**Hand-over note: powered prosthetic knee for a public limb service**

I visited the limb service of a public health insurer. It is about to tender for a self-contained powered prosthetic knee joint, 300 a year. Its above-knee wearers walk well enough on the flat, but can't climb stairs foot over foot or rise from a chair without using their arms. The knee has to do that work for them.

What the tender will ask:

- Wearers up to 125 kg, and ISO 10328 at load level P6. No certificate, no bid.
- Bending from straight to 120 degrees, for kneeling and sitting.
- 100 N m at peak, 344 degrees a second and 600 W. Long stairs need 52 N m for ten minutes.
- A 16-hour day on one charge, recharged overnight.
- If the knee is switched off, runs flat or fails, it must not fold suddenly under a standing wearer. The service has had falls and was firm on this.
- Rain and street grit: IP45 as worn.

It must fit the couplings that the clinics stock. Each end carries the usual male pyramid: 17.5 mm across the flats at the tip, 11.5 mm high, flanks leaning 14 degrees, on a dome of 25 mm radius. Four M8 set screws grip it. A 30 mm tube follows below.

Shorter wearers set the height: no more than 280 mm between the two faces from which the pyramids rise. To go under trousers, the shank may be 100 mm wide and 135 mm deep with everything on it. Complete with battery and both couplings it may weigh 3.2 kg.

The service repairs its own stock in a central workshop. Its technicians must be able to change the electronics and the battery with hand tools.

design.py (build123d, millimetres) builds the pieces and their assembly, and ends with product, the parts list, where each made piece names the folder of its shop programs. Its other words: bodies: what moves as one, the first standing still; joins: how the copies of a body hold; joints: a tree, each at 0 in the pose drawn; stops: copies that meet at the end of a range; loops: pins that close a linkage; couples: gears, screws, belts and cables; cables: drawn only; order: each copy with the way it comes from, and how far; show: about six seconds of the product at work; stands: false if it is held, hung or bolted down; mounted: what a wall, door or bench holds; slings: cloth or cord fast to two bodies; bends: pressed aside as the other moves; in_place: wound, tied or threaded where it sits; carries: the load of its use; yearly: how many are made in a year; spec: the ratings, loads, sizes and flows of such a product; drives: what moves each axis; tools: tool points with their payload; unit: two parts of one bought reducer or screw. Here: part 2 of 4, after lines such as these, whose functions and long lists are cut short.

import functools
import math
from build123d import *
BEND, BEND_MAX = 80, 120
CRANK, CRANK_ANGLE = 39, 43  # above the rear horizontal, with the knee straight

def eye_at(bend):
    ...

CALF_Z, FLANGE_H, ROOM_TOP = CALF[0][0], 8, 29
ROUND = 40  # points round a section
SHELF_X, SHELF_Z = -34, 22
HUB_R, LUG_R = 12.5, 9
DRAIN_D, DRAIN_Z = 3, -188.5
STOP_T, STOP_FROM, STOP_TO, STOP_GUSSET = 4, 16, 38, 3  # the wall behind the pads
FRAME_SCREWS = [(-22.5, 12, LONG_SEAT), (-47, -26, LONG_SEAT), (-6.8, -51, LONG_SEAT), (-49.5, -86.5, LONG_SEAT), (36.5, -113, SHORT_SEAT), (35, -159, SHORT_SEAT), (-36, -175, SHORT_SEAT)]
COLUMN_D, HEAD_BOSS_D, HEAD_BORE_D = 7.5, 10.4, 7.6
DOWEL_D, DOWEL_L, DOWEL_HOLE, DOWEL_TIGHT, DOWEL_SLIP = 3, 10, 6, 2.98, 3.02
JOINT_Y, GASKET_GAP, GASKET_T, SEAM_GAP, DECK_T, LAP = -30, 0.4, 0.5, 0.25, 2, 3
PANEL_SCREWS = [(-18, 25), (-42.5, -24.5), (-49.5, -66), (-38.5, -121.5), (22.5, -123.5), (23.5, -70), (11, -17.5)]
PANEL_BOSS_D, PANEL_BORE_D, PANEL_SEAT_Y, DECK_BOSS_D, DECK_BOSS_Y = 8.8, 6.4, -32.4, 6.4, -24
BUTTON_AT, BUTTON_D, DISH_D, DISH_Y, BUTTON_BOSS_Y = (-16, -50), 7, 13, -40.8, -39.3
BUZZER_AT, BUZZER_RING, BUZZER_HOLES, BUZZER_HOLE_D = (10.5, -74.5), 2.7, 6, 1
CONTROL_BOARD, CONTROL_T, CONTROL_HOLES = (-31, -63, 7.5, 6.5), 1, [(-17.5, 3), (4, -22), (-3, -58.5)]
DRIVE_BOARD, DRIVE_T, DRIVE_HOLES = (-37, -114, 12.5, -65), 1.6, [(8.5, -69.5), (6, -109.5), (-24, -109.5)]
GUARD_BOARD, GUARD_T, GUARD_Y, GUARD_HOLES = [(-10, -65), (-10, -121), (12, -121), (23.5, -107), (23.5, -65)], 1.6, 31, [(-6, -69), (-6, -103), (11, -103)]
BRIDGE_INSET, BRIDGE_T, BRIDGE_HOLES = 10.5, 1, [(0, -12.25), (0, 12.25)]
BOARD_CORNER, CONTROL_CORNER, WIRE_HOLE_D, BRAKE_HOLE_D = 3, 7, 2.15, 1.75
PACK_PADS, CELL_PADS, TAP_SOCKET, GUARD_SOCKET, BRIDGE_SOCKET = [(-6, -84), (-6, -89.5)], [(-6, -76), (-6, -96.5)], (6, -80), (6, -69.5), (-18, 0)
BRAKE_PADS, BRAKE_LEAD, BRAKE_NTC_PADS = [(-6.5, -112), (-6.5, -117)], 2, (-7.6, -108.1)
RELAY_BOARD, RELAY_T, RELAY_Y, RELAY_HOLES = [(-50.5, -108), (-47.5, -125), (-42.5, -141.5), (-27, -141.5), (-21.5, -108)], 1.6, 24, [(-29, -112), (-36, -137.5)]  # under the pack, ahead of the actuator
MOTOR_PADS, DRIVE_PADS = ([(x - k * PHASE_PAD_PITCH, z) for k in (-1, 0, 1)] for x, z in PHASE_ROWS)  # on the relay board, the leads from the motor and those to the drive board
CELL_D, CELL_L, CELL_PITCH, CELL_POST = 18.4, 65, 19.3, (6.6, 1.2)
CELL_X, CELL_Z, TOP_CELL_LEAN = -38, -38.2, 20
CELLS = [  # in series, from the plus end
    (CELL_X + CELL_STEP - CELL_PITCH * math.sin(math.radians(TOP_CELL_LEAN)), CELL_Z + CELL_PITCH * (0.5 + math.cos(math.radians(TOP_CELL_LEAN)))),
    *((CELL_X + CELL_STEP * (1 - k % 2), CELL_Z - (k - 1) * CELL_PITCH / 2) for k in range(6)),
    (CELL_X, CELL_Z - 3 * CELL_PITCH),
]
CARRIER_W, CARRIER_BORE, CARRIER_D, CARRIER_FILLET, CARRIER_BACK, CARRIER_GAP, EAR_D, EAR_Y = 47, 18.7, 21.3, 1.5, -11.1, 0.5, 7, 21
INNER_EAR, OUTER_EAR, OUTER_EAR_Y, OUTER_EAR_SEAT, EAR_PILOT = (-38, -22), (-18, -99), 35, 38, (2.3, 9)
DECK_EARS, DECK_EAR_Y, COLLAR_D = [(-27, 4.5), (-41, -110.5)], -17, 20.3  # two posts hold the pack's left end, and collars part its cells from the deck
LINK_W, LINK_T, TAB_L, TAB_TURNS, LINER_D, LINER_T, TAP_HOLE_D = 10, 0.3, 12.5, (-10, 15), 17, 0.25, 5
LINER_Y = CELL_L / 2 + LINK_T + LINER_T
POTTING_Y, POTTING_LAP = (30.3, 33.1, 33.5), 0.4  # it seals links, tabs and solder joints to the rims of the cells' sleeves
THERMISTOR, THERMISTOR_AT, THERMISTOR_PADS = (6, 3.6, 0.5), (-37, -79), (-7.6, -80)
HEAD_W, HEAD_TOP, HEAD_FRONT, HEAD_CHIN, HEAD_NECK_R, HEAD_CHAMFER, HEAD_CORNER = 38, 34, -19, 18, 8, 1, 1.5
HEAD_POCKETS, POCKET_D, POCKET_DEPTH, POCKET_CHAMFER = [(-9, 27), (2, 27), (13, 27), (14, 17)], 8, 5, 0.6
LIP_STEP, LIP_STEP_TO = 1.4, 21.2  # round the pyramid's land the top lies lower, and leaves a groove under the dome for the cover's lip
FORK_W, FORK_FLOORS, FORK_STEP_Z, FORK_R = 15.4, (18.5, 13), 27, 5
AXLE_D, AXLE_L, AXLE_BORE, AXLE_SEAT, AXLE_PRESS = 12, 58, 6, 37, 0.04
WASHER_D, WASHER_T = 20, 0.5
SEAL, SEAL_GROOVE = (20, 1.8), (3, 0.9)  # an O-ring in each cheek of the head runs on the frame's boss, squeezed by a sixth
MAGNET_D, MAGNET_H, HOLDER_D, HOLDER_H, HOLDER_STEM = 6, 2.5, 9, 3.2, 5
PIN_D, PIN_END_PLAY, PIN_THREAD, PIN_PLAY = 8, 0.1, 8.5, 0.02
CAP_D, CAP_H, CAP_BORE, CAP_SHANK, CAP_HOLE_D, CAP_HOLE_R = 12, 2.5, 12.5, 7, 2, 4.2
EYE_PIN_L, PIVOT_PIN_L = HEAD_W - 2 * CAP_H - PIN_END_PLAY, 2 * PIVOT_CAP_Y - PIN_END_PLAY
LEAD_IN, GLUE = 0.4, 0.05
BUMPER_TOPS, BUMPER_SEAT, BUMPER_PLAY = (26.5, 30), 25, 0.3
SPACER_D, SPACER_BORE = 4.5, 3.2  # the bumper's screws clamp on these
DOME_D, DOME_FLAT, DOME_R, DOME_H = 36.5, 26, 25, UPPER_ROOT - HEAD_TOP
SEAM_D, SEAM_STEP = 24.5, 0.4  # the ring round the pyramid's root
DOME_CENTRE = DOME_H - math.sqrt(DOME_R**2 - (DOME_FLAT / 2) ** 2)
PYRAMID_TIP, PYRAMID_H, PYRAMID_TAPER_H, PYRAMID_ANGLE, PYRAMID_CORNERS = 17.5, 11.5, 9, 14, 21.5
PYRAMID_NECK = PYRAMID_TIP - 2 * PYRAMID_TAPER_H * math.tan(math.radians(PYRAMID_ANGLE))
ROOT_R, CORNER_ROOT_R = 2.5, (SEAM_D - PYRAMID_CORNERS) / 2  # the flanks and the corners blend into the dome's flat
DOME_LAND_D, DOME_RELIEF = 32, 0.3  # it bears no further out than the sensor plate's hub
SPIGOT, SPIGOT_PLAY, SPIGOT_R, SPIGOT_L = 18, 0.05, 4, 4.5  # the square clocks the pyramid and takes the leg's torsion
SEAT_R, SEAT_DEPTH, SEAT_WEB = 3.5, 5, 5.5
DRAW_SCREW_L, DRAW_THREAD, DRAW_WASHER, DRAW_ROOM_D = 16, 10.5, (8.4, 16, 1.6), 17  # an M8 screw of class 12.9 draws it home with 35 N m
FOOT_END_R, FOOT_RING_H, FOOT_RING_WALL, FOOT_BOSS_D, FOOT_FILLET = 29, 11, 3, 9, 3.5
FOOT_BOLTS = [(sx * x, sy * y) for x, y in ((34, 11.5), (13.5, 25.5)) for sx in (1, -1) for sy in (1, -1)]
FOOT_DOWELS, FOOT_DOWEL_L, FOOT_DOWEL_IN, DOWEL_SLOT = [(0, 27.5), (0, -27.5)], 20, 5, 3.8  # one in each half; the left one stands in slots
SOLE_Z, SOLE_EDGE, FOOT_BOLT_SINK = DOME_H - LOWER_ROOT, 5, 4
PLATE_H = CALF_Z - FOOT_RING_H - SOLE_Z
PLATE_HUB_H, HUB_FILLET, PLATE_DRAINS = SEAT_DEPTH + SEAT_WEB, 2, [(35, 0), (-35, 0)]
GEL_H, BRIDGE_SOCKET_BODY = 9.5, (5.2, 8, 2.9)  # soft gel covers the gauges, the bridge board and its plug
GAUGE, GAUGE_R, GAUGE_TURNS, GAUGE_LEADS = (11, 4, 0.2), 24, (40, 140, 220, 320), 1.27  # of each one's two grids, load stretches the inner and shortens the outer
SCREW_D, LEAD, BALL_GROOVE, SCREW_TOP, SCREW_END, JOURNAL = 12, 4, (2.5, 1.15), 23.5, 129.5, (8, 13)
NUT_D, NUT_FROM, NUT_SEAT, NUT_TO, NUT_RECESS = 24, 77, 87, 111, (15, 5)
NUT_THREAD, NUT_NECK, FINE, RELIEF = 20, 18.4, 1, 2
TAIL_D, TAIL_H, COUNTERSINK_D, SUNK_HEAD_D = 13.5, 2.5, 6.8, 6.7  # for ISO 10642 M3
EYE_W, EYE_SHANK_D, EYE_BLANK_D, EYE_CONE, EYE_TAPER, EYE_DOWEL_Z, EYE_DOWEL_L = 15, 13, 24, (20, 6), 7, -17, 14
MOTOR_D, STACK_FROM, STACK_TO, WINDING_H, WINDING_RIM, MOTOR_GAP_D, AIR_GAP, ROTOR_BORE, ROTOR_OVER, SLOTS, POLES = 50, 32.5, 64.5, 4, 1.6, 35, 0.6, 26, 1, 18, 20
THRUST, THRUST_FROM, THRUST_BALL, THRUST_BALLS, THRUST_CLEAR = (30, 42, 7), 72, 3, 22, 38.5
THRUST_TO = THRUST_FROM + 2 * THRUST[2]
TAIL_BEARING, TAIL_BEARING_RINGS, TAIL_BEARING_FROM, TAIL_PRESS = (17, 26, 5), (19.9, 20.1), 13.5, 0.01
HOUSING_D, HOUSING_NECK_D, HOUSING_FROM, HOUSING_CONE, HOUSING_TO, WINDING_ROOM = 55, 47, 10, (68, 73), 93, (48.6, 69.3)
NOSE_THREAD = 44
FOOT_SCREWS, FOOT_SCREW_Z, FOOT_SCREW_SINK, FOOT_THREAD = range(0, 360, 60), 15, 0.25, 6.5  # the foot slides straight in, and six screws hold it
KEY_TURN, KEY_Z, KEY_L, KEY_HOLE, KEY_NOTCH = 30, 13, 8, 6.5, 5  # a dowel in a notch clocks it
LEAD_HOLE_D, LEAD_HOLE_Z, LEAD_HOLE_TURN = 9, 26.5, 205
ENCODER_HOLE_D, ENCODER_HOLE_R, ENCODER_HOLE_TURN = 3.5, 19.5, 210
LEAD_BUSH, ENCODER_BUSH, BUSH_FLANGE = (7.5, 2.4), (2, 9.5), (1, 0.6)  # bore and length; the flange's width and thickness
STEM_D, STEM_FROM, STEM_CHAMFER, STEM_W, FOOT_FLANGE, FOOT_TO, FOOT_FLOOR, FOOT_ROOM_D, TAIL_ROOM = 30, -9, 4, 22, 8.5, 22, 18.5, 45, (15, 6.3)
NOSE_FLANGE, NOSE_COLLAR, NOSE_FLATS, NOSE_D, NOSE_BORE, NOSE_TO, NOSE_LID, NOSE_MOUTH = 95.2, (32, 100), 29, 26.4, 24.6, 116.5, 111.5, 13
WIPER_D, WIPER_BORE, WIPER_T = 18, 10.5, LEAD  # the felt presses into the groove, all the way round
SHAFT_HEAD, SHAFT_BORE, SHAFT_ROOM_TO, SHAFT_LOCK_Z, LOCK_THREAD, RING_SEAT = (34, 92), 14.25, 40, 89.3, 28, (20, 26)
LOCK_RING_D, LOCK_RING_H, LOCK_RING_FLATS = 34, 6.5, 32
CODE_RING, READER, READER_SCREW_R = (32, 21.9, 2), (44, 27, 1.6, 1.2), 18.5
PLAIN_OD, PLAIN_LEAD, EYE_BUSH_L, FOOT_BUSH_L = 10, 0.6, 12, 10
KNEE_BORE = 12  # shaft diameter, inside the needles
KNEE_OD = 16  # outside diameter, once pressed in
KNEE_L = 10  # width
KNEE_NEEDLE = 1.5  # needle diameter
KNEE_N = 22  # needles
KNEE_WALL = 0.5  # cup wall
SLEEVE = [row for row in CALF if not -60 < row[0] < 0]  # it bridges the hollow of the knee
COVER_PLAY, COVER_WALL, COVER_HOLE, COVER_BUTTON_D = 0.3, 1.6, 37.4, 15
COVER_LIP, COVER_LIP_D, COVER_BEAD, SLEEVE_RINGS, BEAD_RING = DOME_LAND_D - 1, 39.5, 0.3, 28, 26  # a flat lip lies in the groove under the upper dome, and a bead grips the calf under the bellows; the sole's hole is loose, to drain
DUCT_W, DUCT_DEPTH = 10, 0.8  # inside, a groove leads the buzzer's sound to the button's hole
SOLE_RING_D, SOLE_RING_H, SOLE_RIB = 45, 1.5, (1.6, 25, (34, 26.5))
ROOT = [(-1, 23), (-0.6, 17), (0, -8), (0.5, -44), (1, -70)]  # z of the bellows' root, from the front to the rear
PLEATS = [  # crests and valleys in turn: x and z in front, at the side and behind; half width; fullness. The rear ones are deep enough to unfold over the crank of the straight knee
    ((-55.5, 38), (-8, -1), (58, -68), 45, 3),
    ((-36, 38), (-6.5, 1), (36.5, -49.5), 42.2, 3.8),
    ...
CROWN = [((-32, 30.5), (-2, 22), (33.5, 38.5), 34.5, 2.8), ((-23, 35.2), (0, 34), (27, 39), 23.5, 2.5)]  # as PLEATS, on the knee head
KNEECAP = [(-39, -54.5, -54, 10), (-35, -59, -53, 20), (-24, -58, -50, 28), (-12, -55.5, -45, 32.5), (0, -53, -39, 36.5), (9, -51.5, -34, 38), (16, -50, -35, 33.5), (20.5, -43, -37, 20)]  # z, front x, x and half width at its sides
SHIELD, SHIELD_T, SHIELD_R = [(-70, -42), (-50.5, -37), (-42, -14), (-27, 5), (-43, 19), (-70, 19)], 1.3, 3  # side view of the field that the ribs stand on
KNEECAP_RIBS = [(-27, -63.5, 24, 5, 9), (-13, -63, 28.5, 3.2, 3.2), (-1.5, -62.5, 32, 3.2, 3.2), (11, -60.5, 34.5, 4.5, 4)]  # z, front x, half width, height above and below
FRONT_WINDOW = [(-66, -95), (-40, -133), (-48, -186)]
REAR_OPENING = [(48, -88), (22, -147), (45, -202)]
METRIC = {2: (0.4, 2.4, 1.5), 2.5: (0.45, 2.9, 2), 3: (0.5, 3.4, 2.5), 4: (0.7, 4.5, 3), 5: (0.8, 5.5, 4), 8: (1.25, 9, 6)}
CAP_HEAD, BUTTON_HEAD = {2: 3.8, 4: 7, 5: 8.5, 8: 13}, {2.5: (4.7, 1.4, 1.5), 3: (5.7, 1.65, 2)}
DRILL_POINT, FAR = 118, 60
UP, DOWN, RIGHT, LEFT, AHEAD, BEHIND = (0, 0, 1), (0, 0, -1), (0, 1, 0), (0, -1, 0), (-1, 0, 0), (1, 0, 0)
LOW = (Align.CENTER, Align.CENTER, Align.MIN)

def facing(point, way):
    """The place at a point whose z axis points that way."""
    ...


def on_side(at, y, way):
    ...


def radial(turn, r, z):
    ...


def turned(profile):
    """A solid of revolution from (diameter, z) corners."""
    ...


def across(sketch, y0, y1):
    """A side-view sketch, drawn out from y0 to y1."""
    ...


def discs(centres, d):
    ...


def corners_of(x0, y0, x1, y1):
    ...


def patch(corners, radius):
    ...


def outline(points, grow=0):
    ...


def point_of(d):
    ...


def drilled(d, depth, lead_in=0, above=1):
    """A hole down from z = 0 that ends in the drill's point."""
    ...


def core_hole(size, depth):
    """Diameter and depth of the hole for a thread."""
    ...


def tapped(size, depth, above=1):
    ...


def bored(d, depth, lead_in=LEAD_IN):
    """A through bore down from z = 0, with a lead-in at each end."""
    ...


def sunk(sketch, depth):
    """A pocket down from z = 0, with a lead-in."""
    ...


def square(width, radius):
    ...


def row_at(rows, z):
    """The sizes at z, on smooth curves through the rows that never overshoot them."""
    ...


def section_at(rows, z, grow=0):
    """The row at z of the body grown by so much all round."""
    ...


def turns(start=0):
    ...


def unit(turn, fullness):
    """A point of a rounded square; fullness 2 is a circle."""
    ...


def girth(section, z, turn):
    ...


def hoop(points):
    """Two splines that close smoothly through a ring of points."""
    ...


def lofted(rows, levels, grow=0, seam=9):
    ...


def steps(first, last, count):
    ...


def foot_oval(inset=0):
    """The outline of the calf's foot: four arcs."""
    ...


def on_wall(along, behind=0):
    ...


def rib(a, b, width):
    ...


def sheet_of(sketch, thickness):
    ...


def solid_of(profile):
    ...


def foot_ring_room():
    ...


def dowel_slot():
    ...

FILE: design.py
def make_foot_ring():
    with BuildPart() as ring:
        extrude(foot_oval(), amount=FOOT_RING_H, dir=UP)
        extrude(foot_ring_room(), amount=FOOT_RING_H, dir=UP, mode=Mode.SUBTRACT)
        with Locations(*FOOT_BOLTS):
            Hole(METRIC[4][1] / 2, FAR)
        add(Pos(*FOOT_DOWELS[0], FOOT_RING_H) * drilled(DOWEL_SLIP, FAR, LEAD_IN), mode=Mode.SUBTRACT)
        add(Pos(0, 0, FOOT_RING_H) * sunk(dowel_slot(), FAR), mode=Mode.SUBTRACT)
    return ring.part


def spigot_seat():
    """Down from z = 0: the seat of a pyramid's spigot, the hole for its screw, and the room for washer and head."""
    with BuildPart() as seat:
        add(sunk(square(SPIGOT, SEAT_R), SEAT_DEPTH))
        add(turned([(0, 0), (METRIC[8][1], 0), (METRIC[8][1], -PLATE_HUB_H), (DRAW_ROOM_D, -PLATE_HUB_H), (DRAW_ROOM_D, -FAR), (0, -FAR)]))
    return seat.part


def make_sensor_plate():
    """The leg's load passes from the hub to the foot ring through the gauged plate between them."""
    with BuildPart() as plate:
        extrude(foot_oval(), amount=PLATE_H, dir=UP)
        fillet(plate.edges().group_by(Axis.Z)[0], SOLE_EDGE)
        Cylinder(DOME_LAND_D / 2, PLATE_HUB_H, align=LOW)
        fillet(plate.faces().filter_by(Plane.XY).sort_by(Axis.Z)[-2].inner_wires()[0].edges(), HUB_FILLET)
        add(facing((0, 0, 0), DOWN) * spigot_seat(), mode=Mode.SUBTRACT)
        with Locations(*[facing((x, y, 0), DOWN) for x, y in FOOT_BOLTS]):
            CounterBoreHole(METRIC[4][1] / 2, HEAD_BORE_D / 2, FOOT_BOLT_SINK)
        with Locations(*PLATE_DRAINS):
            Hole(DRAIN_D / 2, FAR)
        add(Pos(*FOOT_DOWELS[0], PLATE_H) * drilled(DOWEL_SLIP, FAR, LEAD_IN), mode=Mode.SUBTRACT)
        add(Pos(0, 0, PLATE_H) * sunk(dowel_slot(), FAR), mode=Mode.SUBTRACT)
        add([Pos(x, y, PLATE_HUB_H) * tapped(2, 5) for x, y in BRIDGE_HOLES], mode=Mode.SUBTRACT)
    return plate.part


def make_sensor_potting():
    """Poured into the foot ring, round two pins that keep the drains open; its z counts from the sole's plane."""
    with BuildPart() as gel:
        extrude(Plane.XY.offset(PLATE_H) * foot_ring_room(), amount=GEL_H, dir=UP)
        add(make_sensor_plate(), mode=Mode.SUBTRACT)
        Cylinder(DOME_LAND_D / 2 - 1, PLATE_HUB_H, align=LOW, mode=Mode.SUBTRACT)
        add(Pos(0, 0, PLATE_HUB_H) * sheet_of(foot_oval(BRIDGE_INSET), BRIDGE_T), mode=Mode.SUBTRACT)
        with Locations((*BRIDGE_SOCKET, PLATE_HUB_H + BRIDGE_T)):
            Box(*BRIDGE_SOCKET_BODY, align=LOW, mode=Mode.SUBTRACT)
        add([Rot(0, 0, turn) * Pos(GAUGE_R, 0, PLATE_H) * make_strain_gauge() for turn in GAUGE_TURNS], mode=Mode.SUBTRACT)
        add([Pos(x, y, PLATE_HUB_H + BRIDGE_T) * make_small_screw() for x, y in BRIDGE_HOLES], mode=Mode.SUBTRACT)
        with Locations(*PLATE_DRAINS):
            Hole(DRAIN_D / 2, FAR)
        Hole(DRAW_ROOM_D / 2, FAR)
    return gel.part


def make_strain_gauge():
    with BuildPart() as gauge:
        Box(*GAUGE, align=LOW)
    return gauge.part


# ---------------------------------------------------------------- Knee head


def head_outline():
    with BuildSketch() as sketch:
        lug, crank, slant = Vector(eye_at(0)), math.radians(CRANK_ANGLE), math.acos((HUB_R - LUG_R) / CRANK)
        under = Vector(math.cos(crank - slant), math.sin(crank - slant))
        chin = math.atan2(HEAD_CHIN, HEAD_FRONT) + math.acos(HUB_R / math.hypot(HEAD_FRONT, HEAD_CHIN))
        front = Vector(math.cos(chin), math.sin(chin)) * HUB_R
        neck = Vector(lug.X - math.sqrt((LUG_R + HEAD_NECK_R) ** 2 - (HEAD_TOP + HEAD_NECK_R - lug.Y) ** 2), HEAD_TOP + HEAD_NECK_R)
        nape = lug + (neck - lug).normalized() * LUG_R
        with BuildLine():
            ThreePointArc(front, (0, -HUB_R), under * HUB_R)
            Line(under * HUB_R, lug + under * LUG_R)
            ThreePointArc(lug + under * LUG_R, lug + Vector(LUG_R, 0), nape)
            RadiusArc(nape, (neck.X, HEAD_TOP), HEAD_NECK_R)
            FilletPolyline((neck.X, HEAD_TOP), (HEAD_FRONT, HEAD_TOP), (HEAD_FRONT, HEAD_CHIN), front, radius=HEAD_CORNER)
        make_face()
    return sketch.sketch


def make_knee_head():
    pocket = turned([(0, 0), (POCKET_D + 2 * POCKET_CHAMFER, 0), (POCKET_D, -POCKET_CHAMFER), (POCKET_D, -POCKET_DEPTH), (0, -POCKET_DEPTH)])
    with BuildPart() as head:
        add(across(head_outline(), -HEAD_W / 2, HEAD_W / 2))
        chamfer(head.faces().filter_by(Plane.XZ).edges(), HEAD_CHAMFER)
        for floor, top in zip(FORK_FLOORS, (FAR, FORK_STEP_Z)):
            with BuildSketch(Plane.YZ.offset(floor)):
                with Locations((0, top)):
                    RectangleRounded(FORK_W, 2 * FAR, FORK_R, align=(Align.CENTER, Align.MAX))
            extrude(amount=FAR, mode=Mode.SUBTRACT)
        add(on_side((0, 0), HEAD_W / 2, RIGHT) * bored(AXLE_D, HEAD_W), mode=Mode.SUBTRACT)
        add(on_side(eye_at(0), HEAD_W / 2 - CAP_H, RIGHT) * bored(PIN_D, HEAD_W - 2 * CAP_H), mode=Mode.SUBTRACT)
        for side in (1, -1):
            add(across(discs([eye_at(0)], CAP_BORE), side * (HEAD_W / 2 - CAP_H), side * FAR), mode=Mode.SUBTRACT)
            add([on_side(at, side * HEAD_W / 2, (0, side, 0)) * pocket for at in HEAD_POCKETS], mode=Mode.SUBTRACT)
            add(across(discs([(0, 0)], SEAL[0] + 2 * SEAL_GROOVE[0]) - discs([(0, 0)], SEAL[0]), side * (HEAD_W / 2 - SEAL_GROOVE[1]), side * FAR), mode=Mode.SUBTRACT)
        add(Pos(0, 0, HEAD_TOP) * spigot_seat(), mode=Mode.SUBTRACT)
        with BuildSketch(Plane.XY.offset(HEAD_TOP - LIP_STEP)):
            with Locations((LIP_STEP_TO, 0)):
                Rectangle(FAR, FAR, align=(Align.MAX, Align.CENTER))
            Circle(DOME_LAND_D / 2, mode=Mode.SUBTRACT)
        extrude(amount=FAR, mode=Mode.SUBTRACT)
    return head.part


def dome_at(d):
    return DOME_CENTRE + math.sqrt(DOME_R**2 - (d / 2) ** 2)


def dome_top():
    return [(SEAM_D, DOME_H), (SEAM_D, DOME_H - SEAM_STEP), (2 * math.sqrt(DOME_R**2 - (DOME_H - SEAM_STEP - DOME_CENTRE) ** 2), DOME_H - SEAM_STEP)]


def dome_back():
    return [(DOME_LAND_D, 0), (DOME_LAND_D, DOME_RELIEF), (DOME_D, DOME_RELIEF)]


def pyramid_flanks():
    """Side view of two opposite flanks, with the radius at their root."""
    half = [(DOME_D / 2, DOME_H), (PYRAMID_NECK / 2, DOME_H), (PYRAMID_TIP / 2, DOME_H + PYRAMID_TAPER_H), (PYRAMID_TIP / 2, DOME_H + PYRAMID_H)]
    with BuildSketch() as flanks:
        add(outline([(DOME_D / 2, 0), *half, *[(-x, z) for x, z in half[::-1]], (-DOME_D / 2, 0)]))
        fillet([v for v in flanks.vertices() if abs(v.X) < PYRAMID_TIP / 2 - 1], ROOT_R)
    return flanks.sketch


def make_pyramid():
    top = DOME_H + PYRAMID_H
    with BuildPart() as pyramid:
        with BuildSketch(Plane.XZ):
            with BuildLine():
                corner = Polyline(*[(d / 2, z) for d, z in [(SEAM_D, DOME_H), (0, DOME_H), (0, top), (PYRAMID_CORNERS - 1, top), (PYRAMID_CORNERS, top - 0.5), (PYRAMID_CORNERS, DOME_H + CORNER_ROOT_R)]])
                RadiusArc(corner @ 1, corner @ 0, -CORNER_ROOT_R)
            make_face()
        revolve(axis=Axis.Z)
        for turn in (0, 90):
            add(Rot(0, 0, turn) * across(pyramid_flanks(), -FAR, FAR), mode=Mode.INTERSECT)
        with BuildSketch(Plane.XZ):
            with BuildLine():
                body = Polyline(*[(d / 2, z) for d, z in [*dome_top()[::-1], (0, DOME_H), (0, 0), *dome_back(), (DOME_D, dome_at(DOME_D))]])
                RadiusArc(body @ 1, body @ 0, -DOME_R)
            make_face()
        revolve(axis=Axis.Z)
        extrude(square(SPIGOT - SPIGOT_PLAY, SPIGOT_R), amount=SPIGOT_L, dir=DOWN)
        chamfer(pyramid.edges().group_by(Axis.Z)[0], LEAD_IN)
        add(Pos(0, 0, top) * drilled(core_hole(8, 0)[0], FAR, LEAD_IN), mode=Mode.SUBTRACT)
        add(facing((0, 0, -SPIGOT_L), DOWN) * tapped(8, DRAW_THREAD), mode=Mode.SUBTRACT)
    return pyramid.part


def pin_profile(d, length):
    return [(d - 2 * LEAD_IN, -length / 2), (d, LEAD_IN - length / 2), (d, length / 2 - LEAD_IN), (d - 2 * LEAD_IN, length / 2)]


def make_knee_axle():
    with BuildPart() as axle:
        add(solid_of(pin_profile(AXLE_D, AXLE_L)))
        Cylinder((AXLE_D + AXLE_PRESS) / 2, AXLE_SEAT)  # tight in the head; the raceways pass through unharmed
        add(Pos(0, 0, AXLE_L / 2) * bored(AXLE_BORE, AXLE_L), mode=Mode.SUBTRACT)
    return axle.part


def capped_pin(length):
    with BuildPart() as pin:
        add(solid_of(pin_profile(PIN_D - PIN_PLAY, length)))  # f7
        add([facing(Vector(way) * length / 2, way) * tapped(4, PIN_THREAD) for way in (UP, DOWN)], mode=Mode.SUBTRACT)
    return pin.part


def make_eye_pin():
    return capped_pin(EYE_PIN_L)


def make_pivot_pin():
    return capped_pin(PIVOT_PIN_L)


def pin_cap_profile():
    return [(3, -CAP_SHANK), (4, 0.5 - CAP_SHANK), (4, -1.5), (3, -1.5), (3, 0), (CAP_D, 0), (CAP_D, CAP_H - LEAD_IN), (CAP_D - 2 * LEAD_IN, CAP_H)]


def make_pin_cap():
    with BuildPart() as cap:
        add(solid_of(pin_cap_profile()))
        with Locations((CAP_HOLE_R, 0), (-CAP_HOLE_R, 0)):  # for a pin spanner
            Hole(CAP_HOLE_D / 2, FAR)
    return cap.part


def holder_profile():
    return [(AXLE_BORE - 1, -HOLDER_STEM), (AXLE_BORE - GLUE, 0.5 - HOLDER_STEM), (AXLE_BORE - GLUE, 0), (HOLDER_D, 0), (HOLDER_D, HOLDER_H)]


def make_magnet_holder():
    with BuildPart() as holder:
        add(solid_of(holder_profile()))
        with Locations((0, 0, HOLDER_H)):
            Hole((MAGNET_D + GLUE) / 2, MAGNET_H)
    return holder.part


# ---------------------------------------------------------------- Actuator


def housing_outside():
    return [(HOUSING_D - 1, HOUSING_FROM), (HOUSING_D, HOUSING_FROM + 0.5), (HOUSING_D, HOUSING_CONE[0]), (HOUSING_NECK_D, HOUSING_CONE[1]), (HOUSING_NECK_D, HOUSING_TO - 0.5), (HOUSING_NECK_D - 1, HOUSING_TO)]


def housing_inside():
    return [
        (MOTOR_D + GLUE + 2 * LEAD_IN, HOUSING_FROM), (MOTOR_D + GLUE, HOUSING_FROM + LEAD_IN), (MOTOR_D + GLUE, STACK_TO),
        (WINDING_ROOM[0], STACK_TO), WINDING_ROOM, (THRUST_CLEAR, WINDING_ROOM[1]), (THRUST_CLEAR, THRUST_FROM),
        (THRUST[1], THRUST_FROM), (THRUST[1], THRUST_TO - 0.7), (NOSE_THREAD - FINE, THRUST_TO - 0.2),
        (NOSE_THREAD + 0.3, THRUST_TO - 0.2), (NOSE_THREAD + 0.3, THRUST_TO - 0.2 + RELIEF), (NOSE_THREAD, THRUST_TO - 0.2 + RELIEF), (NOSE_THREAD, HOUSING_TO),
    ]

def make_motor_housing():
    with BuildPart() as housing:
        add(turned(housing_outside() + housing_inside()[::-1]))
        add(radial(LEAD_HOLE_TURN, HOUSING_D / 2, LEAD_HOLE_Z) * drilled(LEAD_HOLE_D, 5), mode=Mode.SUBTRACT)
        with Locations(*[radial(turn, HOUSING_D / 2, FOOT_SCREW_Z) for turn in FOOT_SCREWS]):
            CounterSinkHole(METRIC[3][1] / 2, SUNK_HEAD_D / 2 + FOOT_SCREW_SINK, 4, 90)
        with Locations(Rot(0, 0, KEY_TURN) * Pos(0, 0, HOUSING_FROM)):
            Box(FAR, DOWEL_SLIP, 2 * KEY_NOTCH, align=(Align.MIN, Align.CENTER, Align.CENTER), mode=Mode.SUBTRACT)
    return housing.part


def foot_outside():
    return [
        (STEM_D - 2 * STEM_CHAMFER, STEM_FROM), (STEM_D, STEM_FROM + STEM_CHAMFER), (STEM_D, FOOT_FLANGE), (HOUSING_D - 2, FOOT_FLANGE), (HOUSING_D, FOOT_FLANGE + 1), (HOUSING_D, HOUSING_FROM),
        (MOTOR_D, HOUSING_FROM), (MOTOR_D, FOOT_TO - LEAD_IN), (MOTOR_D - 2 * LEAD_IN, FOOT_TO),
    ]


def foot_inside():
    seat = TAIL_BEARING[1]
    return [(TAIL_ROOM[0], TAIL_ROOM[1]), (TAIL_ROOM[0], TAIL_BEARING_FROM - 0.5), (seat, TAIL_BEARING_FROM - 0.5), (seat, FOOT_FLOOR - LEAD_IN), (seat + 2 * LEAD_IN, FOOT_FLOOR), (FOOT_ROOM_D, FOOT_FLOOR), (FOOT_ROOM_D, FOOT_TO)]


def encoder_hole():
    """Under the reader: its cable leaves by the piece that carries it."""
    return Rot(0, 0, ENCODER_HOLE_TURN) * Pos(ENCODER_HOLE_R, 0, FOOT_FLOOR)


def make_actuator_foot():
    with BuildPart() as foot:
        add(turned([(0, STEM_FROM), *foot_outside(), *foot_inside()[::-1], (0, TAIL_ROOM[1])]))
        add([across(outline([(-FAR, -FAR), (FAR, -FAR), (FAR, FOOT_FLANGE), (-FAR, FOOT_FLANGE)]), side * STEM_W / 2, side * FAR) for side in (1, -1)], mode=Mode.SUBTRACT)
        add(on_side((0, 0), STEM_W / 2, RIGHT) * bored(PLAIN_OD, STEM_W, PLAIN_LEAD), mode=Mode.SUBTRACT)
        add([Pos(0, way * READER_SCREW_R, FOOT_FLOOR) * tapped(2, 5) for way in (1, -1)], mode=Mode.SUBTRACT)
        add([radial(turn, MOTOR_D / 2, FOOT_SCREW_Z) * tapped(3, FOOT_THREAD) for turn in FOOT_SCREWS], mode=Mode.SUBTRACT)
        add(radial(KEY_TURN, MOTOR_D / 2, KEY_Z) * drilled(DOWEL_TIGHT, KEY_HOLE, LEAD_IN), mode=Mode.SUBTRACT)
        add(encoder_hole() * drilled(ENCODER_HOLE_D, FOOT_FLOOR - FOOT_FLANGE + 1), mode=Mode.SUBTRACT)
    return foot.part


def nose_outside():
    return [
        (NOSE_THREAD - 1.6, THRUST_TO), (NOSE_THREAD, THRUST_TO + 0.8), (NOSE_THREAD, NOSE_FLANGE - 0.8), (NOSE_THREAD - 1.6, NOSE_FLANGE), (NOSE_COLLAR[0], NOSE_FLANGE),
        (NOSE_COLLAR[0], NOSE_COLLAR[1] - 0.5), (NOSE_COLLAR[0] - 1, NOSE_COLLAR[1]), (NOSE_D, NOSE_COLLAR[1]), (NOSE_D, NOSE_TO - 1), (NOSE_D - 2, NOSE_TO),
    ]


def nose_inside():
    return [(THRUST_CLEAR, THRUST_TO), (THRUST_CLEAR, HOUSING_TO), (NOSE_BORE, HOUSING_TO), (NOSE_BORE, NOSE_LID), (NOSE_MOUTH, NOSE_LID), (NOSE_MOUTH, NOSE_TO - WIPER_T), (WIPER_D, NOSE_TO - WIPER_T), (WIPER_D, NOSE_TO)]


def flats(width, z0, z1):
    return [across(outline([(-FAR, z0), (FAR, z0), (FAR, z1), (-FAR, z1)]), side * width / 2, side * FAR) for side in (1, -1)]


def make_actuator_nose():
    with BuildPart() as nose:
        add(turned(nose_outside() + nose_inside()[::-1]))
        add(flats(NOSE_FLATS, NOSE_FLANGE, NOSE_TO), mode=Mode.SUBTRACT)
    return nose.part


def make_wiper():
    return sheet_of(discs([(0, 0)], WIPER_D - 0.1) - discs([(0, 0)], WIPER_BORE), WIPER_T)


def shaft_outside():
    journal, rotor, magnets_from, magnets_to = TAIL_BEARING[0] + TAIL_PRESS, ROTOR_BORE - GLUE, RING_SEAT[1], STACK_TO + ROTOR_OVER
    shoulder, seat_from = TAIL_BEARING_FROM + TAIL_BEARING[2], THRUST_FROM + 0.2
    return [
        (journal - 2 * LEAD_IN, TAIL_BEARING_FROM), (journal, TAIL_BEARING_FROM + LEAD_IN), (journal, shoulder),
        (RING_SEAT[0] - GLUE - 2 * LEAD_IN, shoulder), (RING_SEAT[0] - GLUE, shoulder + LEAD_IN), (RING_SEAT[0] - GLUE, magnets_from),
        (rotor - 2 * LEAD_IN, magnets_from), (rotor, magnets_from + LEAD_IN), (rotor, magnets_to),
        (LOCK_THREAD - 1.2, magnets_to), (LOCK_THREAD, magnets_to + 0.6), (LOCK_THREAD, seat_from - RELIEF), (LOCK_THREAD - 1.6, seat_from - RELIEF), (LOCK_THREAD - 1.6, seat_from),
        (THRUST[0] - 2 * LEAD_IN, seat_from), (THRUST[0], seat_from + LEAD_IN), (THRUST[0], THRUST_TO), (SHAFT_HEAD[0], THRUST_TO), (SHAFT_HEAD[0], SHAFT_HEAD[1] - LEAD_IN), (SHAFT_HEAD[0] - 2 * LEAD_IN, SHAFT_HEAD[1]),
    ]


def shaft_inside():
    core, pilot = NUT_THREAD - FINE, NUT_D + 0.03
    return [
        (SHAFT_BORE, TAIL_BEARING_FROM), (SHAFT_BORE, SHAFT_ROOM_TO - point_of(core - SHAFT_BORE)), (core, SHAFT_ROOM_TO), (core, NUT_FROM - 1.5), (NUT_THREAD, NUT_FROM - 1.5), (NUT_THREAD, NUT_SEAT),
        (pilot, NUT_SEAT), (pilot, SHAFT_HEAD[1] - LEAD_IN), (pilot + 2 * LEAD_IN, SHAFT_HEAD[1]),
    ]


def make_rotor_shaft():
    with BuildPart() as shaft:
        add(turned(shaft_outside() + shaft_inside()[::-1]))
        add(radial(0, SHAFT_HEAD[0] / 2, SHAFT_LOCK_Z) * tapped(3, 6.5), mode=Mode.SUBTRACT)
    return shaft.part


def lock_ring_outside():
    return [(LOCK_RING_D - 2 * LEAD_IN, 0), (LOCK_RING_D, LEAD_IN), (LOCK_RING_D, LOCK_RING_H - LEAD_IN), (LOCK_RING_D - 2 * LEAD_IN, LOCK_RING_H)]


def make_lock_ring():
    with BuildPart() as ring:
        add(solid_of(lock_ring_outside()))
        Hole(LOCK_THREAD / 2, FAR)
        add(flats(LOCK_RING_FLATS, -1, FAR), mode=Mode.SUBTRACT)
    return ring.part


def eye_blank_profile():
    return [(EYE_SHANK_D - 2 * LEAD_IN, -SCREW_TOP), (EYE_SHANK_D, LEAD_IN - SCREW_TOP), (EYE_SHANK_D, -EYE_CONE[0]), (EYE_BLANK_D, -EYE_CONE[1]), (EYE_BLANK_D, LUG_R + 0.5)]


def eye_outline():
    turn = math.atan2(-SCREW_TOP, EYE_TAPER) + math.acos(LUG_R / math.hypot(SCREW_TOP, EYE_TAPER))
    x, z = LUG_R * math.cos(turn), LUG_R * math.sin(turn)
    with BuildSketch() as sketch:
        with BuildLine():
            ThreePointArc((x, z), (0, LUG_R), (-x, z))
            Polyline((-x, z), (-EYE_TAPER, -SCREW_TOP), (-EYE_TAPER, -SCREW_TOP - 1), (EYE_TAPER, -SCREW_TOP - 1), (EYE_TAPER, -SCREW_TOP), (x, z))
        make_face()
    return sketch.sketch


def make_rod_eye():
    with BuildPart() as eye:
        add(solid_of(eye_blank_profile()))
        add(across(eye_outline(), -EYE_W / 2, EYE_W / 2), mode=Mode.INTERSECT)
        add(on_side((0, 0), EYE_W / 2, RIGHT) * bored(PLAIN_OD, EYE_W, PLAIN_LEAD), mode=Mode.SUBTRACT)
        add(facing((0, 0, -SCREW_TOP), DOWN) * drilled(JOURNAL[0], JOURNAL[1] + 1.2, LEAD_IN), mode=Mode.SUBTRACT)
        add(across(discs([(0, EYE_DOWEL_Z)], DOWEL_TIGHT), -FAR, FAR), mode=Mode.SUBTRACT)
    return eye.part


def make_tail_washer():
    """Keeps the screw from leaving its nut."""
    return turned([(METRIC[3][1], 0), (TAIL_D, 0), (TAIL_D, TAIL_H - LEAD_IN), (TAIL_D - 2 * LEAD_IN, TAIL_H), (COUNTERSINK_D, TAIL_H), (METRIC[3][1], TAIL_H - (COUNTERSINK_D - METRIC[3][1]) / 2)])


# ---------------------------------------------------------------- Battery and boards


def cell_tubes(d):
    with BuildSketch() as tubes:
        add(discs(CELLS, d + 2 * CARRIER_FILLET))
        for trio in zip(CELLS[1:-3], CELLS[2:-2], CELLS[3:-1]):  # fills the nooks between three cells
            add(outline(trio))
        offset(amount=-CARRIER_FILLET)
        with Locations((CARRIER_BACK, CELL_Z)):  # flat behind, where the actuator swings near
            Rectangle(FAR, 3 * FAR, align=(Align.MIN, Align.CENTER), mode=Mode.SUBTRACT)
        add(outline([on_wall(STOP_FROM), on_wall(STOP_FROM, STOP_T + CARRIER_GAP), on_wall(STOP_TO, STOP_T + CARRIER_GAP), on_wall(STOP_TO)]), mode=Mode.SUBTRACT)
    return tubes.sketch


def make_cell_carrier():
    with BuildPart() as carrier:
        add(across(cell_tubes(CARRIER_D), -CARRIER_W / 2, CARRIER_W / 2))
        add(across(cell_tubes(COLLAR_D), -CARRIER_W / 2, JOINT_Y))
        with BuildSketch() as ears:
            add(outline([INNER_EAR, *CELLS[:3]]) + discs([INNER_EAR], EAR_D))
            SlotCenterPoint((Vector(OUTER_EAR) + Vector(CELLS[-1])) / 2, OUTER_EAR, EAR_D)
        add(across(ears.sketch, EAR_Y, CARRIER_W / 2))
        add(across(discs([OUTER_EAR], EAR_D), EAR_Y, OUTER_EAR_Y))
        add([across(rib(ear, cell, EAR_D), DECK_EAR_Y, JOINT_Y + DECK_T) for ear, cell in zip(DECK_EARS, (CELLS[0], CELLS[-1]))])
        add(across(discs(CELLS, CARRIER_BORE) + discs([INNER_EAR], METRIC[3][1]), -FAR, FAR), mode=Mode.SUBTRACT)
        add(across(discs([OUTER_EAR], EAR_PILOT[0]), OUTER_EAR_Y - EAR_PILOT[1], FAR), mode=Mode.SUBTRACT)
        add(across(discs(DECK_EARS, EAR_PILOT[0]), JOINT_Y + DECK_T + EAR_PILOT[1], -FAR), mode=Mode.SUBTRACT)
    return carrier.part


def strip(length):
    with BuildPart() as link:
        with BuildSketch():
            with Locations((length / 2, 0)):
                SlotCenterToCenter(length, LINK_W)
        extrude(amount=LINK_T)
    return link.part


def make_cell_link():
    return strip(CELL_PITCH)


def make_cell_tab():
    return strip(TAB_L - LINK_W / 2)


def liner_outline():
    with BuildSketch() as sketch:
        add(discs(CELLS, LINER_D))
        add(outline([CELLS[k] for k in (1, 5, 6, 2)], LINK_W / 2 + 1))
        for a, b in ((CELLS[0], CELLS[1]), (CELLS[6], CELLS[7])):
            SlotCenterPoint(((a[0] + b[0]) / 2, (a[1] + b[1]) / 2), a, LINK_W + 2)
    return sketch.sketch


def tap_points():
    """Where the tap wires are soldered on: the two tabs, and the middle of each link."""
    first, last = (Vector(at) + Vector(TAB_L - LINK_W / 2 + 1, 0).rotate(Axis.Z, turn) for at, turn in zip((CELLS[0], CELLS[-1]), TAB_TURNS))
    return [tuple(p)[:2] for p in (first, *((Vector(a) + Vector(b)) / 2 for a, b in zip(CELLS, CELLS[1:])), last)]


def make_cell_liner():
    return sheet_of(liner_outline() - discs(tap_points()[1:-1], TAP_HOLE_D), LINER_T)


def pack_potting(side):
    """A cap over the right (1) or left (-1) end of the pack, poured once the wires are on."""
    start, shoulder, top = (side * y for y in POTTING_Y)
    with BuildSketch() as face:
        add(liner_outline())
        if side > 0:
            add([rib(at, Vector(at) + Vector(TAB_L - LINK_W / 2, 0).rotate(Axis.Z, turn), LINK_W + 2 * POTTING_LAP) for at, turn in zip((CELLS[0], CELLS[-1]), TAB_TURNS)])
    rim, crown = (offset(face.sketch, amount=way * POTTING_LAP) for way in (1, -1))
    with BuildPart() as cap:
        add(across(rim, start, shoulder))
        add(across(crown, shoulder, top))
        add(across(discs(FRAME_SCREWS, HEAD_BOSS_D + 2 * POTTING_LAP), 0, side * FAR), mode=Mode.SUBTRACT)
        add([SHANK.inverse() * part for part in pack_parts()], mode=Mode.SUBTRACT)
    return cap.part


def pack_parts():
    """What lies in the potting, each in its place."""
    cell, ring, link, tab, liner = make_cell(), Pos(0, 0, CELL_L - CELL_POST[1]) * make_cell_ring(), make_cell_link(), make_cell_tab(), make_cell_liner()
    return [
        *(cell_place(k) * part for k in range(len(CELLS)) for part in (cell, ring)),
        *(link_place(k) * link for k in range(len(CELLS) - 1)),
        *(place * tab for place in tab_places()),
        *(flat_at(y) * liner for y in (LINER_Y, LINER_T - LINER_Y)),
        SHANK * on_side(THERMISTOR_AT, LINER_Y, RIGHT) * make_cell_thermistor(),
    ]


def make_right_pack_potting():
    return pack_potting(1)


def make_left_pack_potting():
    return pack_potting(-1)


def make_control_board():
    with BuildSketch() as shape:
        add(outline(corners_of(*CONTROL_BOARD)))
        *corners, upper_rear = shape.vertices().sort_by(Axis((0, 0, 0), (1, 1, 0)))
        fillet(corners, BOARD_CORNER)
        fillet(shape.vertices().sort_by_distance(upper_rear)[0], CONTROL_CORNER)  # the panel curves in there
        add(discs(CONTROL_HOLES, 2.7) + discs(PANEL_SCREWS[-1:], PANEL_BOSS_D + 1.6), mode=Mode.SUBTRACT)
    return sheet_of(shape.sketch, CONTROL_T)


def make_drive_board():
    return sheet_of(patch(DRIVE_BOARD, BOARD_CORNER) - discs(DRIVE_HOLES, 2.7), DRIVE_T)


def make_protection_board():
    with BuildSketch() as shape:
        add(outline(GUARD_BOARD))
        fillet(shape.vertices(), BOARD_CORNER)
        add(discs(GUARD_HOLES, 2.7) + discs(CELL_PADS + PACK_PADS, WIRE_HOLE_D) + discs(BRAKE_PADS, BRAKE_HOLE_D), mode=Mode.SUBTRACT)
    return sheet_of(shape.sketch, GUARD_T)


def make_relay_board():
    with BuildSketch() as shape:
        add(outline(RELAY_BOARD))
        fillet(shape.vertices(), BOARD_CORNER)
        add(discs(RELAY_HOLES, 2.7) + discs(DRIVE_PADS + MOTOR_PADS, WIRE_HOLE_D), mode=Mode.SUBTRACT)
    return sheet_of(shape.sketch, RELAY_T)


def make_bridge_board():
    return sheet_of(foot_oval(BRIDGE_INSET) - discs([(0, 0)], DRAW_ROOM_D) - discs(BRIDGE_HOLES, 2.2), BRIDGE_T)


# ---------------------------------------------------------------- Cover


def pleat(front, side, rear, half, fullness):
    """A ring of points that runs, seen from the side, from the front through the side to the rear."""
    points = []
    for t in turns():
        u, v = unit(t, fullness)
        bow = (math.hypot(u, 0.3) - 0.3) / (math.hypot(1, 0.3) - 0.3)
        x, z = (s + u * (r - f) / 2 + bow * ((r + f) / 2 - s) for f, s, r in zip(front, side, rear))
        points.append(Vector(x, half * v, z))
    return points


def circle(d, z):
    return [Vector(d / 2 * math.cos(t), d / 2 * math.sin(t), z) for t in turns()]


def bent(ring):
    return [p.rotate(Axis.Y, BEND) for p in ring]


def between(a, b, share):
    return [p + (q - p) * share for p, q in zip(a, b)]


def inward(before, ring, after):
    """The ring one wall further in, at the fold between its neighbours."""
    points = []
    for k, (p, turn) in enumerate(zip(ring, turns())):
        along = ring[(k + 1) % ROUND] - ring[k - 1]
        a, b = (step.cross(along).normalized() for step in (p - before[k], after[k] - p))
        points.append(p + (a + b) * (COVER_WALL / max(1 + a.dot(b), 0.5 - 0.28 * max(math.cos(turn), 0) ** 2)))  # the rear folds are the sharpest
    return points


def sleeve_rings(grow, bead=0):
    """Rings round the calf that tilt up from its foot to the root of the bellows; one of them may lie further in."""
    tops = [row_at(ROOT, unit(t, 3)[0])[0] + COVER_PLAY + COVER_WALL - grow for t in turns()]
    return [[girth(section_at(SLEEVE, z, grow - bead * (k == BEAD_RING)), z, t) for t, z in zip(turns(), (CALF_Z + (top - CALF_Z) * k / SLEEVE_RINGS for top in tops))] for k in range(SLEEVE_RINGS + 1)]


@functools.cache
def cover_skin(inside):
    """The cover's outer or inner face as strips of rings, from the hole in the sole to the hole in the crown."""
    outer = COVER_PLAY + COVER_WALL
    grow = COVER_PLAY if inside else outer
    sleeve, r, z = sleeve_rings(grow, inside * (COVER_PLAY + COVER_BEAD)), SOLE_EDGE + grow, SOLE_Z - grow
    edge = [[girth(section_at(SLEEVE, SOLE_Z, r * math.sin(a) - SOLE_EDGE), z + r - r * math.cos(a), t) for t in turns()] for a in steps(0, math.pi / 2, 4)]
    sole = [circle(COVER_HOLE, z)] if inside else [circle(COVER_HOLE, z - SOLE_RING_H), circle(SOLE_RING_D, z - SOLE_RING_H), circle(SOLE_RING_D + 2 * SOLE_RING_H, z)]
    smooth = BEAD_RING if inside else len(sleeve)  # the bead's flanks are straight
    strips = [*map(list, zip(sole, [*sole[1:], edge[0]])), edge, [edge[-1], sleeve[0]], sleeve[:smooth], *map(list, zip(sleeve[smooth - 1 :], sleeve[smooth:]))]
    folds = [sleeve_rings(outer)[-1], *(pleat(*row) for row in PLEATS), *(bent(pleat(*row)) for row in CROWN), *(bent(circle(d, HEAD_TOP + DOME_RELIEF)) for d in (COVER_LIP_D, COVER_LIP))]
    if inside:
        folds = [sleeve[-1], *(inward(*folds[k - 1 : k + 2]) for k in range(1, len(folds) - 1)), bent(circle(COVER_LIP, HEAD_TOP + DOME_RELIEF - COVER_WALL))]
    last = folds[0]
    for k in range(1, len(folds) - 1):  # a flank up to each fold, and a round over it
        a, b = (between(folds[k], folds[k + way], 0.4 if 0 < k - len(PLEATS) <= len(CROWN) else 0.12) for way in (-1, 1))
        strips += [[last, a], [a, between(folds[k], between(a, b, 0.5), 0.5), b]]
        last = b
    return strips + [[last, folds[-1]]]


def skinned(strips):
    return [Shell.make_loft([Wire([arc]) for arc in arcs], ruled=len(arcs) == 2).face() for rings in strips for arcs in zip(*map(hoop, rings))]


@functools.cache
def cover_pads():
    """The ribbed kneecap and the four ribs under the sole."""
    rows = [(z, front, side + 6, half, side, 2.6, 2) for z, front, side, half in KNEECAP]
    with BuildPart() as pads:
        add(lofted(SLEEVE, steps(-46, 23, 27), COVER_PLAY + COVER_WALL + SHIELD_T, 90))
        with BuildSketch(Plane.XZ):
            with BuildLine():
                FilletPolyline(*SHIELD, radius=SHIELD_R, close=True)
            make_face()
        extrude(amount=FAR, both=True, mode=Mode.INTERSECT)
        for z, front, half, above, below in KNEECAP_RIBS:
            base, _, _, side, _, _ = row_at(rows, z)
            rib = [(z + (above if a > 0 else below) * math.sin(a) * 1.2, front + (base + 2 - front) * (1 - math.cos(a) ** 1.5), side + 4, half - 5 * (1 - math.cos(a)), side, 2.6, 2) for a in steps(-1.4, 1.4, 6)]
            add(Solid.make_loft([Wire(hoop([girth(row[1:], row[0], t) for t in turns()])) for row in rib]))
        add(lofted(SLEEVE, steps(-52, 29, 27), COVER_PLAY + COVER_WALL / 2, 90), mode=Mode.SUBTRACT)
        r, start, ends = SOLE_RIB
        for k in range(4):
            with BuildSketch(Plane.XY.offset(SOLE_Z - COVER_PLAY - COVER_WALL / 2).rotated((0, 0, 90 * k))):
                with Locations(((start + ends[k % 2]) / 2, 0)):
                    SlotOverall(ends[k % 2] - start + 3 * r, 2 * r)
            extrude(amount=-COVER_WALL / 2 - SOLE_RING_H + 0.3)
    return pads.part


def cover_openings():
    with BuildPart() as openings:
        with BuildSketch(Plane.XZ):
            for arc in (FRONT_WINDOW, REAR_OPENING):
                with BuildLine():
                    ThreePointArc(*arc)
                    Polyline(arc[2], (1.2 * arc[0][0], arc[2][1]), (1.2 * arc[0][0], arc[0][1]), arc[0])
                make_face()
        extrude(amount=FAR, both=True)
        add(across(discs([BUTTON_AT], COVER_BUTTON_D), JOINT_Y, -FAR))
    return openings.part


def sound_duct():
    with BuildPart() as duct:
        add(lofted(SLEEVE, steps(-92, -36, 14), COVER_PLAY + DUCT_DEPTH))
        add(across(rib(BUZZER_AT, BUTTON_AT, DUCT_W), JOINT_Y, -FAR), mode=Mode.INTERSECT)
    return duct.part


def make_cover():
    outer, inner = cover_skin(False), cover_skin(True)
    rims = [[outer[0][0], inner[0][0]], [outer[-1][-1], inner[-1][-1]]]
    with BuildPart() as cover:
        add(Solid(Shell(skinned(outer + inner + rims))))
        add(cover_pads())
        add(cover_openings(), mode=Mode.SUBTRACT)
        add(sound_duct(), mode=Mode.SUBTRACT)
    return cover.part


# ---------------------------------------------------------------- Bought parts


def socketed(profile, key, depth):
    """A screw from its profile, with a hexagon socket in its top."""
    with BuildPart() as screw:
        add(solid_of(profile))
        with BuildSketch(Plane.XY.offset(profile[-1][1])):
            RegularPolygon(key / 2, 6, major_radius=False)
        extrude(amount=-depth, mode=Mode.SUBTRACT)
    return screw.part


def shank(size, length):
    lead = min(0.12 * size, 0.6)
    return [(size - 2 * lead, -length), (size, lead - length), (size, 0)]


def make_cap_screw(size, length):
    return socketed([*shank(size, length), (CAP_HEAD[size], 0), (CAP_HEAD[size], 0.9 * size), (CAP_HEAD[size] - 0.2 * size, size)], METRIC[size][2], 0.55 * size)


def make_button_screw(size, length):
    d, h, key = BUTTON_HEAD[size]
    return socketed([*shank(size, length), (d, 0), (d, 0.15 * h), (0.9 * d, 0.4 * h), (0.45 * d, h)], key, 0.6 * h)


def make_set_screw(size, length):
    return socketed(shank(size, length), size / 2, min(size / 2, 0.4 * length))


def make_sunk_screw():
    return socketed([*shank(3, 8)[:2], (3, (3 - SUNK_HEAD_D) / 2), (SUNK_HEAD_D, 0)], 2, 1.2)


def pan_headed(profile, d, h):
    with BuildPart() as screw:
        add(solid_of([*profile, (d, 0), (d, 0.5 * h), (0.62 * d, h)]))
        with Locations((0, 0, h), Pos(0, 0, h) * Rot(0, 0, 90)):
            Box(0.5 * d, 0.12 * d, h, mode=Mode.SUBTRACT)
    return screw.part


def make_small_screw():
    return pan_headed(shank(2, 5), 4, 1.6)


def make_carrier_screw():
    return pan_headed([(0.6, -9.5), (2.9, -7.2), (2.9, 0)], 5.5, 2.4)


def make_dowel(length):
    return solid_of([(DOWEL_D - 0.6, 0), (DOWEL_D, 0.3), (DOWEL_D, length - 0.3), (DOWEL_D - 0.6, length)])


def ring_of(inside, outside, z0, z1):
    return turned([(inside, z0), (outside, z0), (outside, z1), (inside, z1)])


def make_plain_bush(length):
    lead = PLAIN_LEAD * math.tan(math.radians(20))
    with BuildPart() as bush:
        add(solid_of([(PLAIN_OD - 2 * lead, 0), (PLAIN_OD, PLAIN_LEAD), (PLAIN_OD, length - PLAIN_LEAD), (PLAIN_OD - 2 * lead, length)]))
        add(Pos(0, 0, length) * bored(PIN_D, length, 0.2), mode=Mode.SUBTRACT)
        with Locations((0, -PLAIN_OD / 2, 0)):
            Box(0.18, PLAIN_OD, 3 * length, mode=Mode.SUBTRACT)  # the joint, beside the loaded sides
    return bush.part


def make_knee_cup():
    with BuildPart() as cup:
        Cylinder(KNEE_OD / 2, KNEE_L)
        fillet(cup.edges().filter_by(GeomType.CIRCLE), 0.8 * KNEE_WALL)  # drawn and rolled over
        Cylinder(KNEE_OD / 2 - KNEE_WALL, KNEE_L - 2 * KNEE_WALL, mode=Mode.SUBTRACT)
        Cylinder(KNEE_BORE / 2 + 0.2 * KNEE_NEEDLE, KNEE_L, mode=Mode.SUBTRACT)  # the lips keep the cage in
    return Pos(0, 0, KNEE_L / 2) * cup.part


def make_knee_needles():
    middle, room = (KNEE_BORE + KNEE_NEEDLE) / 2, KNEE_L - 2 * KNEE_WALL
    with BuildPart() as needles:
        Cylinder(middle + 0.25 * KNEE_NEEDLE, room - 0.2)  # the cage
        Cylinder(middle - 0.2 * KNEE_NEEDLE, room, mode=Mode.SUBTRACT)
        with PolarLocations(middle, KNEE_N):
            Cylinder(KNEE_NEEDLE / 2 - 0.01, room - 0.4 * KNEE_NEEDLE - 0.6)
    return Pos(0, 0, KNEE_L / 2) * needles.part


THRUST_PITCH = (THRUST[0] + THRUST[1]) / 2


def raceway(inside, outside, lip):
    with BuildPart() as ring:
        with BuildSketch(Plane.XZ) as section:
            with Locations(((inside + outside) / 4, THRUST[2] / 2)):
                Rectangle((outside - inside) / 2, THRUST[2])
            chamfer(section.vertices(), 0.3)
            with Locations((THRUST_PITCH / 2, THRUST[2] / 2)):
                Circle(0.52 * THRUST_BALL, mode=Mode.SUBTRACT)
                Rectangle(lip * THRUST_BALL, THRUST[2] / 2, align=(Align.CENTER, Align.MIN), mode=Mode.SUBTRACT)
        revolve(axis=Axis.Z)
    return ring.part


def make_thrust_outer():
    return raceway(THRUST_PITCH + 0.6 * THRUST_BALL, THRUST[1], 0.95)


def make_thrust_inner():
    return raceway(THRUST[0], THRUST_PITCH - 0.6 * THRUST_BALL, 0.5)


def make_thrust_balls():
    with BuildPart() as balls:
        add(ring_of(THRUST_PITCH - 1, THRUST_PITCH + 1, THRUST[2] / 2 - 0.6, THRUST[2] / 2 + 1.8))
        with Locations((0, 0, THRUST[2] / 2)):
            with PolarLocations(THRUST_PITCH / 2, THRUST_BALLS):
                Sphere(THRUST_BALL / 2)
    return balls.part


def make_tail_inner():
    return ring_of(TAIL_BEARING[0], TAIL_BEARING_RINGS[0], 0, TAIL_BEARING[2])


def make_tail_outer():
    return ring_of(TAIL_BEARING_RINGS[1], TAIL_BEARING[1], 0, TAIL_BEARING[2])


def make_stator_stack():
    with BuildPart() as stack:
        add(ring_of(MOTOR_GAP_D, MOTOR_D, STACK_FROM, STACK_TO))
        with PolarLocations(MOTOR_GAP_D / 2, SLOTS):
            Box(2.4, 1.2, 2 * STACK_TO, align=LOW, mode=Mode.SUBTRACT)
    return stack.part

def make_stator_windings():
    inner, outer = MOTOR_GAP_D + 2.6, MOTOR_D - 2 * WINDING_RIM
    with BuildPart() as windings:
        for z, way in ((STACK_FROM, -1), (STACK_TO, 1)):
            top = z + way * WINDING_H
            add(turned([(inner, z), (outer, z), (outer, top - way * 1.2), (outer - 2.4, top), (inner + 2.4, top), (inner, top - way * 1.2)]))
            with Locations((0, 0, top)):
                with PolarLocations((inner + outer) / 4, SLOTS):
                    Box(outer - inner, 0.8, 1.5 * WINDING_H, mode=Mode.SUBTRACT)
    return windings.part


def make_motor_rotor():
    with BuildPart() as rotor:
        add(ring_of(ROTOR_BORE, MOTOR_GAP_D - 2 * AIR_GAP, STACK_FROM - ROTOR_OVER, STACK_TO + ROTOR_OVER))
        with PolarLocations(MOTOR_GAP_D / 2 - AIR_GAP, POLES):
            Box(4.2, 0.5, 2 * STACK_TO, align=LOW, mode=Mode.SUBTRACT)
    return rotor.part


def make_ball_screw():
    """From the eye's centre; the maker of the screw turns the journal and taps the tail."""
    with BuildPart() as groove:
        with BuildSketch(Plane.XZ):
            with Locations(((SCREW_D + BALL_GROOVE[0]) / 2 - BALL_GROOVE[1], 0)):
                Circle(BALL_GROOVE[0] / 2)
        sweep(path=Edge.make_helix(LEAD, LEAD, (SCREW_D + BALL_GROOVE[0]) / 2 - BALL_GROOVE[1]), is_frenet=True)
    with BuildPart() as screw:
        with Locations((0, 0, -SCREW_END)):
            Cylinder(SCREW_D / 2, SCREW_END - SCREW_TOP, align=LOW)
        for k in range(-1, math.ceil((SCREW_END - SCREW_TOP) / LEAD) + 1):
            add(Pos(0, 0, 0.7 - SCREW_END + k * LEAD) * Rot(0, 0, 30) * groove.part, mode=Mode.SUBTRACT, clean=False)
        add(Pos(0, 0, JOURNAL[1] / 2 - SCREW_TOP) * solid_of([(JOURNAL[0] - PIN_PLAY, -JOURNAL[1] / 2), *pin_profile(JOURNAL[0] - PIN_PLAY, JOURNAL[1])[2:]]))
        add(across(discs([(0, EYE_DOWEL_Z)], DOWEL_D), -FAR, FAR), mode=Mode.SUBTRACT)
        add(facing((0, 0, -SCREW_END), DOWN) * tapped(3, 7), mode=Mode.SUBTRACT)
    return screw.part


def make_ball_nut():
    bore, (recess, deep) = SCREW_D + 0.4, NUT_RECESS
    return turned([
        (recess, NUT_FROM), (NUT_THREAD - 1.2, NUT_FROM), (NUT_THREAD, NUT_FROM + 0.6), (NUT_THREAD, NUT_SEAT - RELIEF), (NUT_NECK, NUT_SEAT - RELIEF), (NUT_NECK, NUT_SEAT), (NUT_D, NUT_SEAT),
        (NUT_D, NUT_TO - 0.8), (NUT_D - 1.6, NUT_TO), (bore, NUT_TO), (bore, NUT_FROM + deep), (recess, NUT_FROM + deep),
    ])


def make_code_ring():
    d, z, t = CODE_RING
    return turned([(RING_SEAT[0], z), (d, z), (d, z + t), (RING_SEAT[0] + 4, z + t), (RING_SEAT[0] + 4, RING_SEAT[1]), (RING_SEAT[0], RING_SEAT[1])])


def make_ring_reader():
    outside, inside, t, chip = READER
    with BuildPart() as reader:
        add(ring_of(inside, outside, 0, t))
        with Locations((CODE_RING[0] / 2, 0, t)):
            Box(4.5, 7, chip, align=LOW)
        with Locations((0, READER_SCREW_R), (0, -READER_SCREW_R)):
            Hole(METRIC[2][1] / 2, FAR)
    return reader.part


def make_lead_bush(hole_d, bore, length):
    d, flange_d, t = hole_d - GLUE, hole_d + 2 * BUSH_FLANGE[0], BUSH_FLANGE[1]
    return turned([(bore, -length), (d - 0.6, -length), (d, 0.3 - length), (d, 0), (flange_d, 0), (flange_d, t), (bore + 2 * t, t), (bore, 0)])


def make_bumper_spacer():
    return ring_of(SPACER_BORE, SPACER_D, 0, BUMPER_SEAT - SHELF_Z)


def make_thrust_washer():
    return ring_of(AXLE_D + 0.1, WASHER_D, 0, WASHER_T)


def make_knee_seal():
    with BuildPart() as seal:
        Torus(sum(SEAL) / 2, SEAL[1] / 2)
    return seal.part


def make_pyramid_washer():
    return ring_of(*DRAW_WASHER[:2], 0, DRAW_WASHER[2])


def make_knee_magnet():
    return solid_of([(MAGNET_D - 0.3, 0), (MAGNET_D, 0.2), (MAGNET_D, MAGNET_H - 0.2), (MAGNET_D - 0.3, MAGNET_H)])


def make_cell():
    top = CELL_L - CELL_POST[1]
    return solid_of([(CELL_D - 0.8, 0), (CELL_D, 0.5), (CELL_D, top - 0.5), (CELL_D - 0.8, top), (CELL_POST[0], top), (CELL_POST[0], CELL_L)])
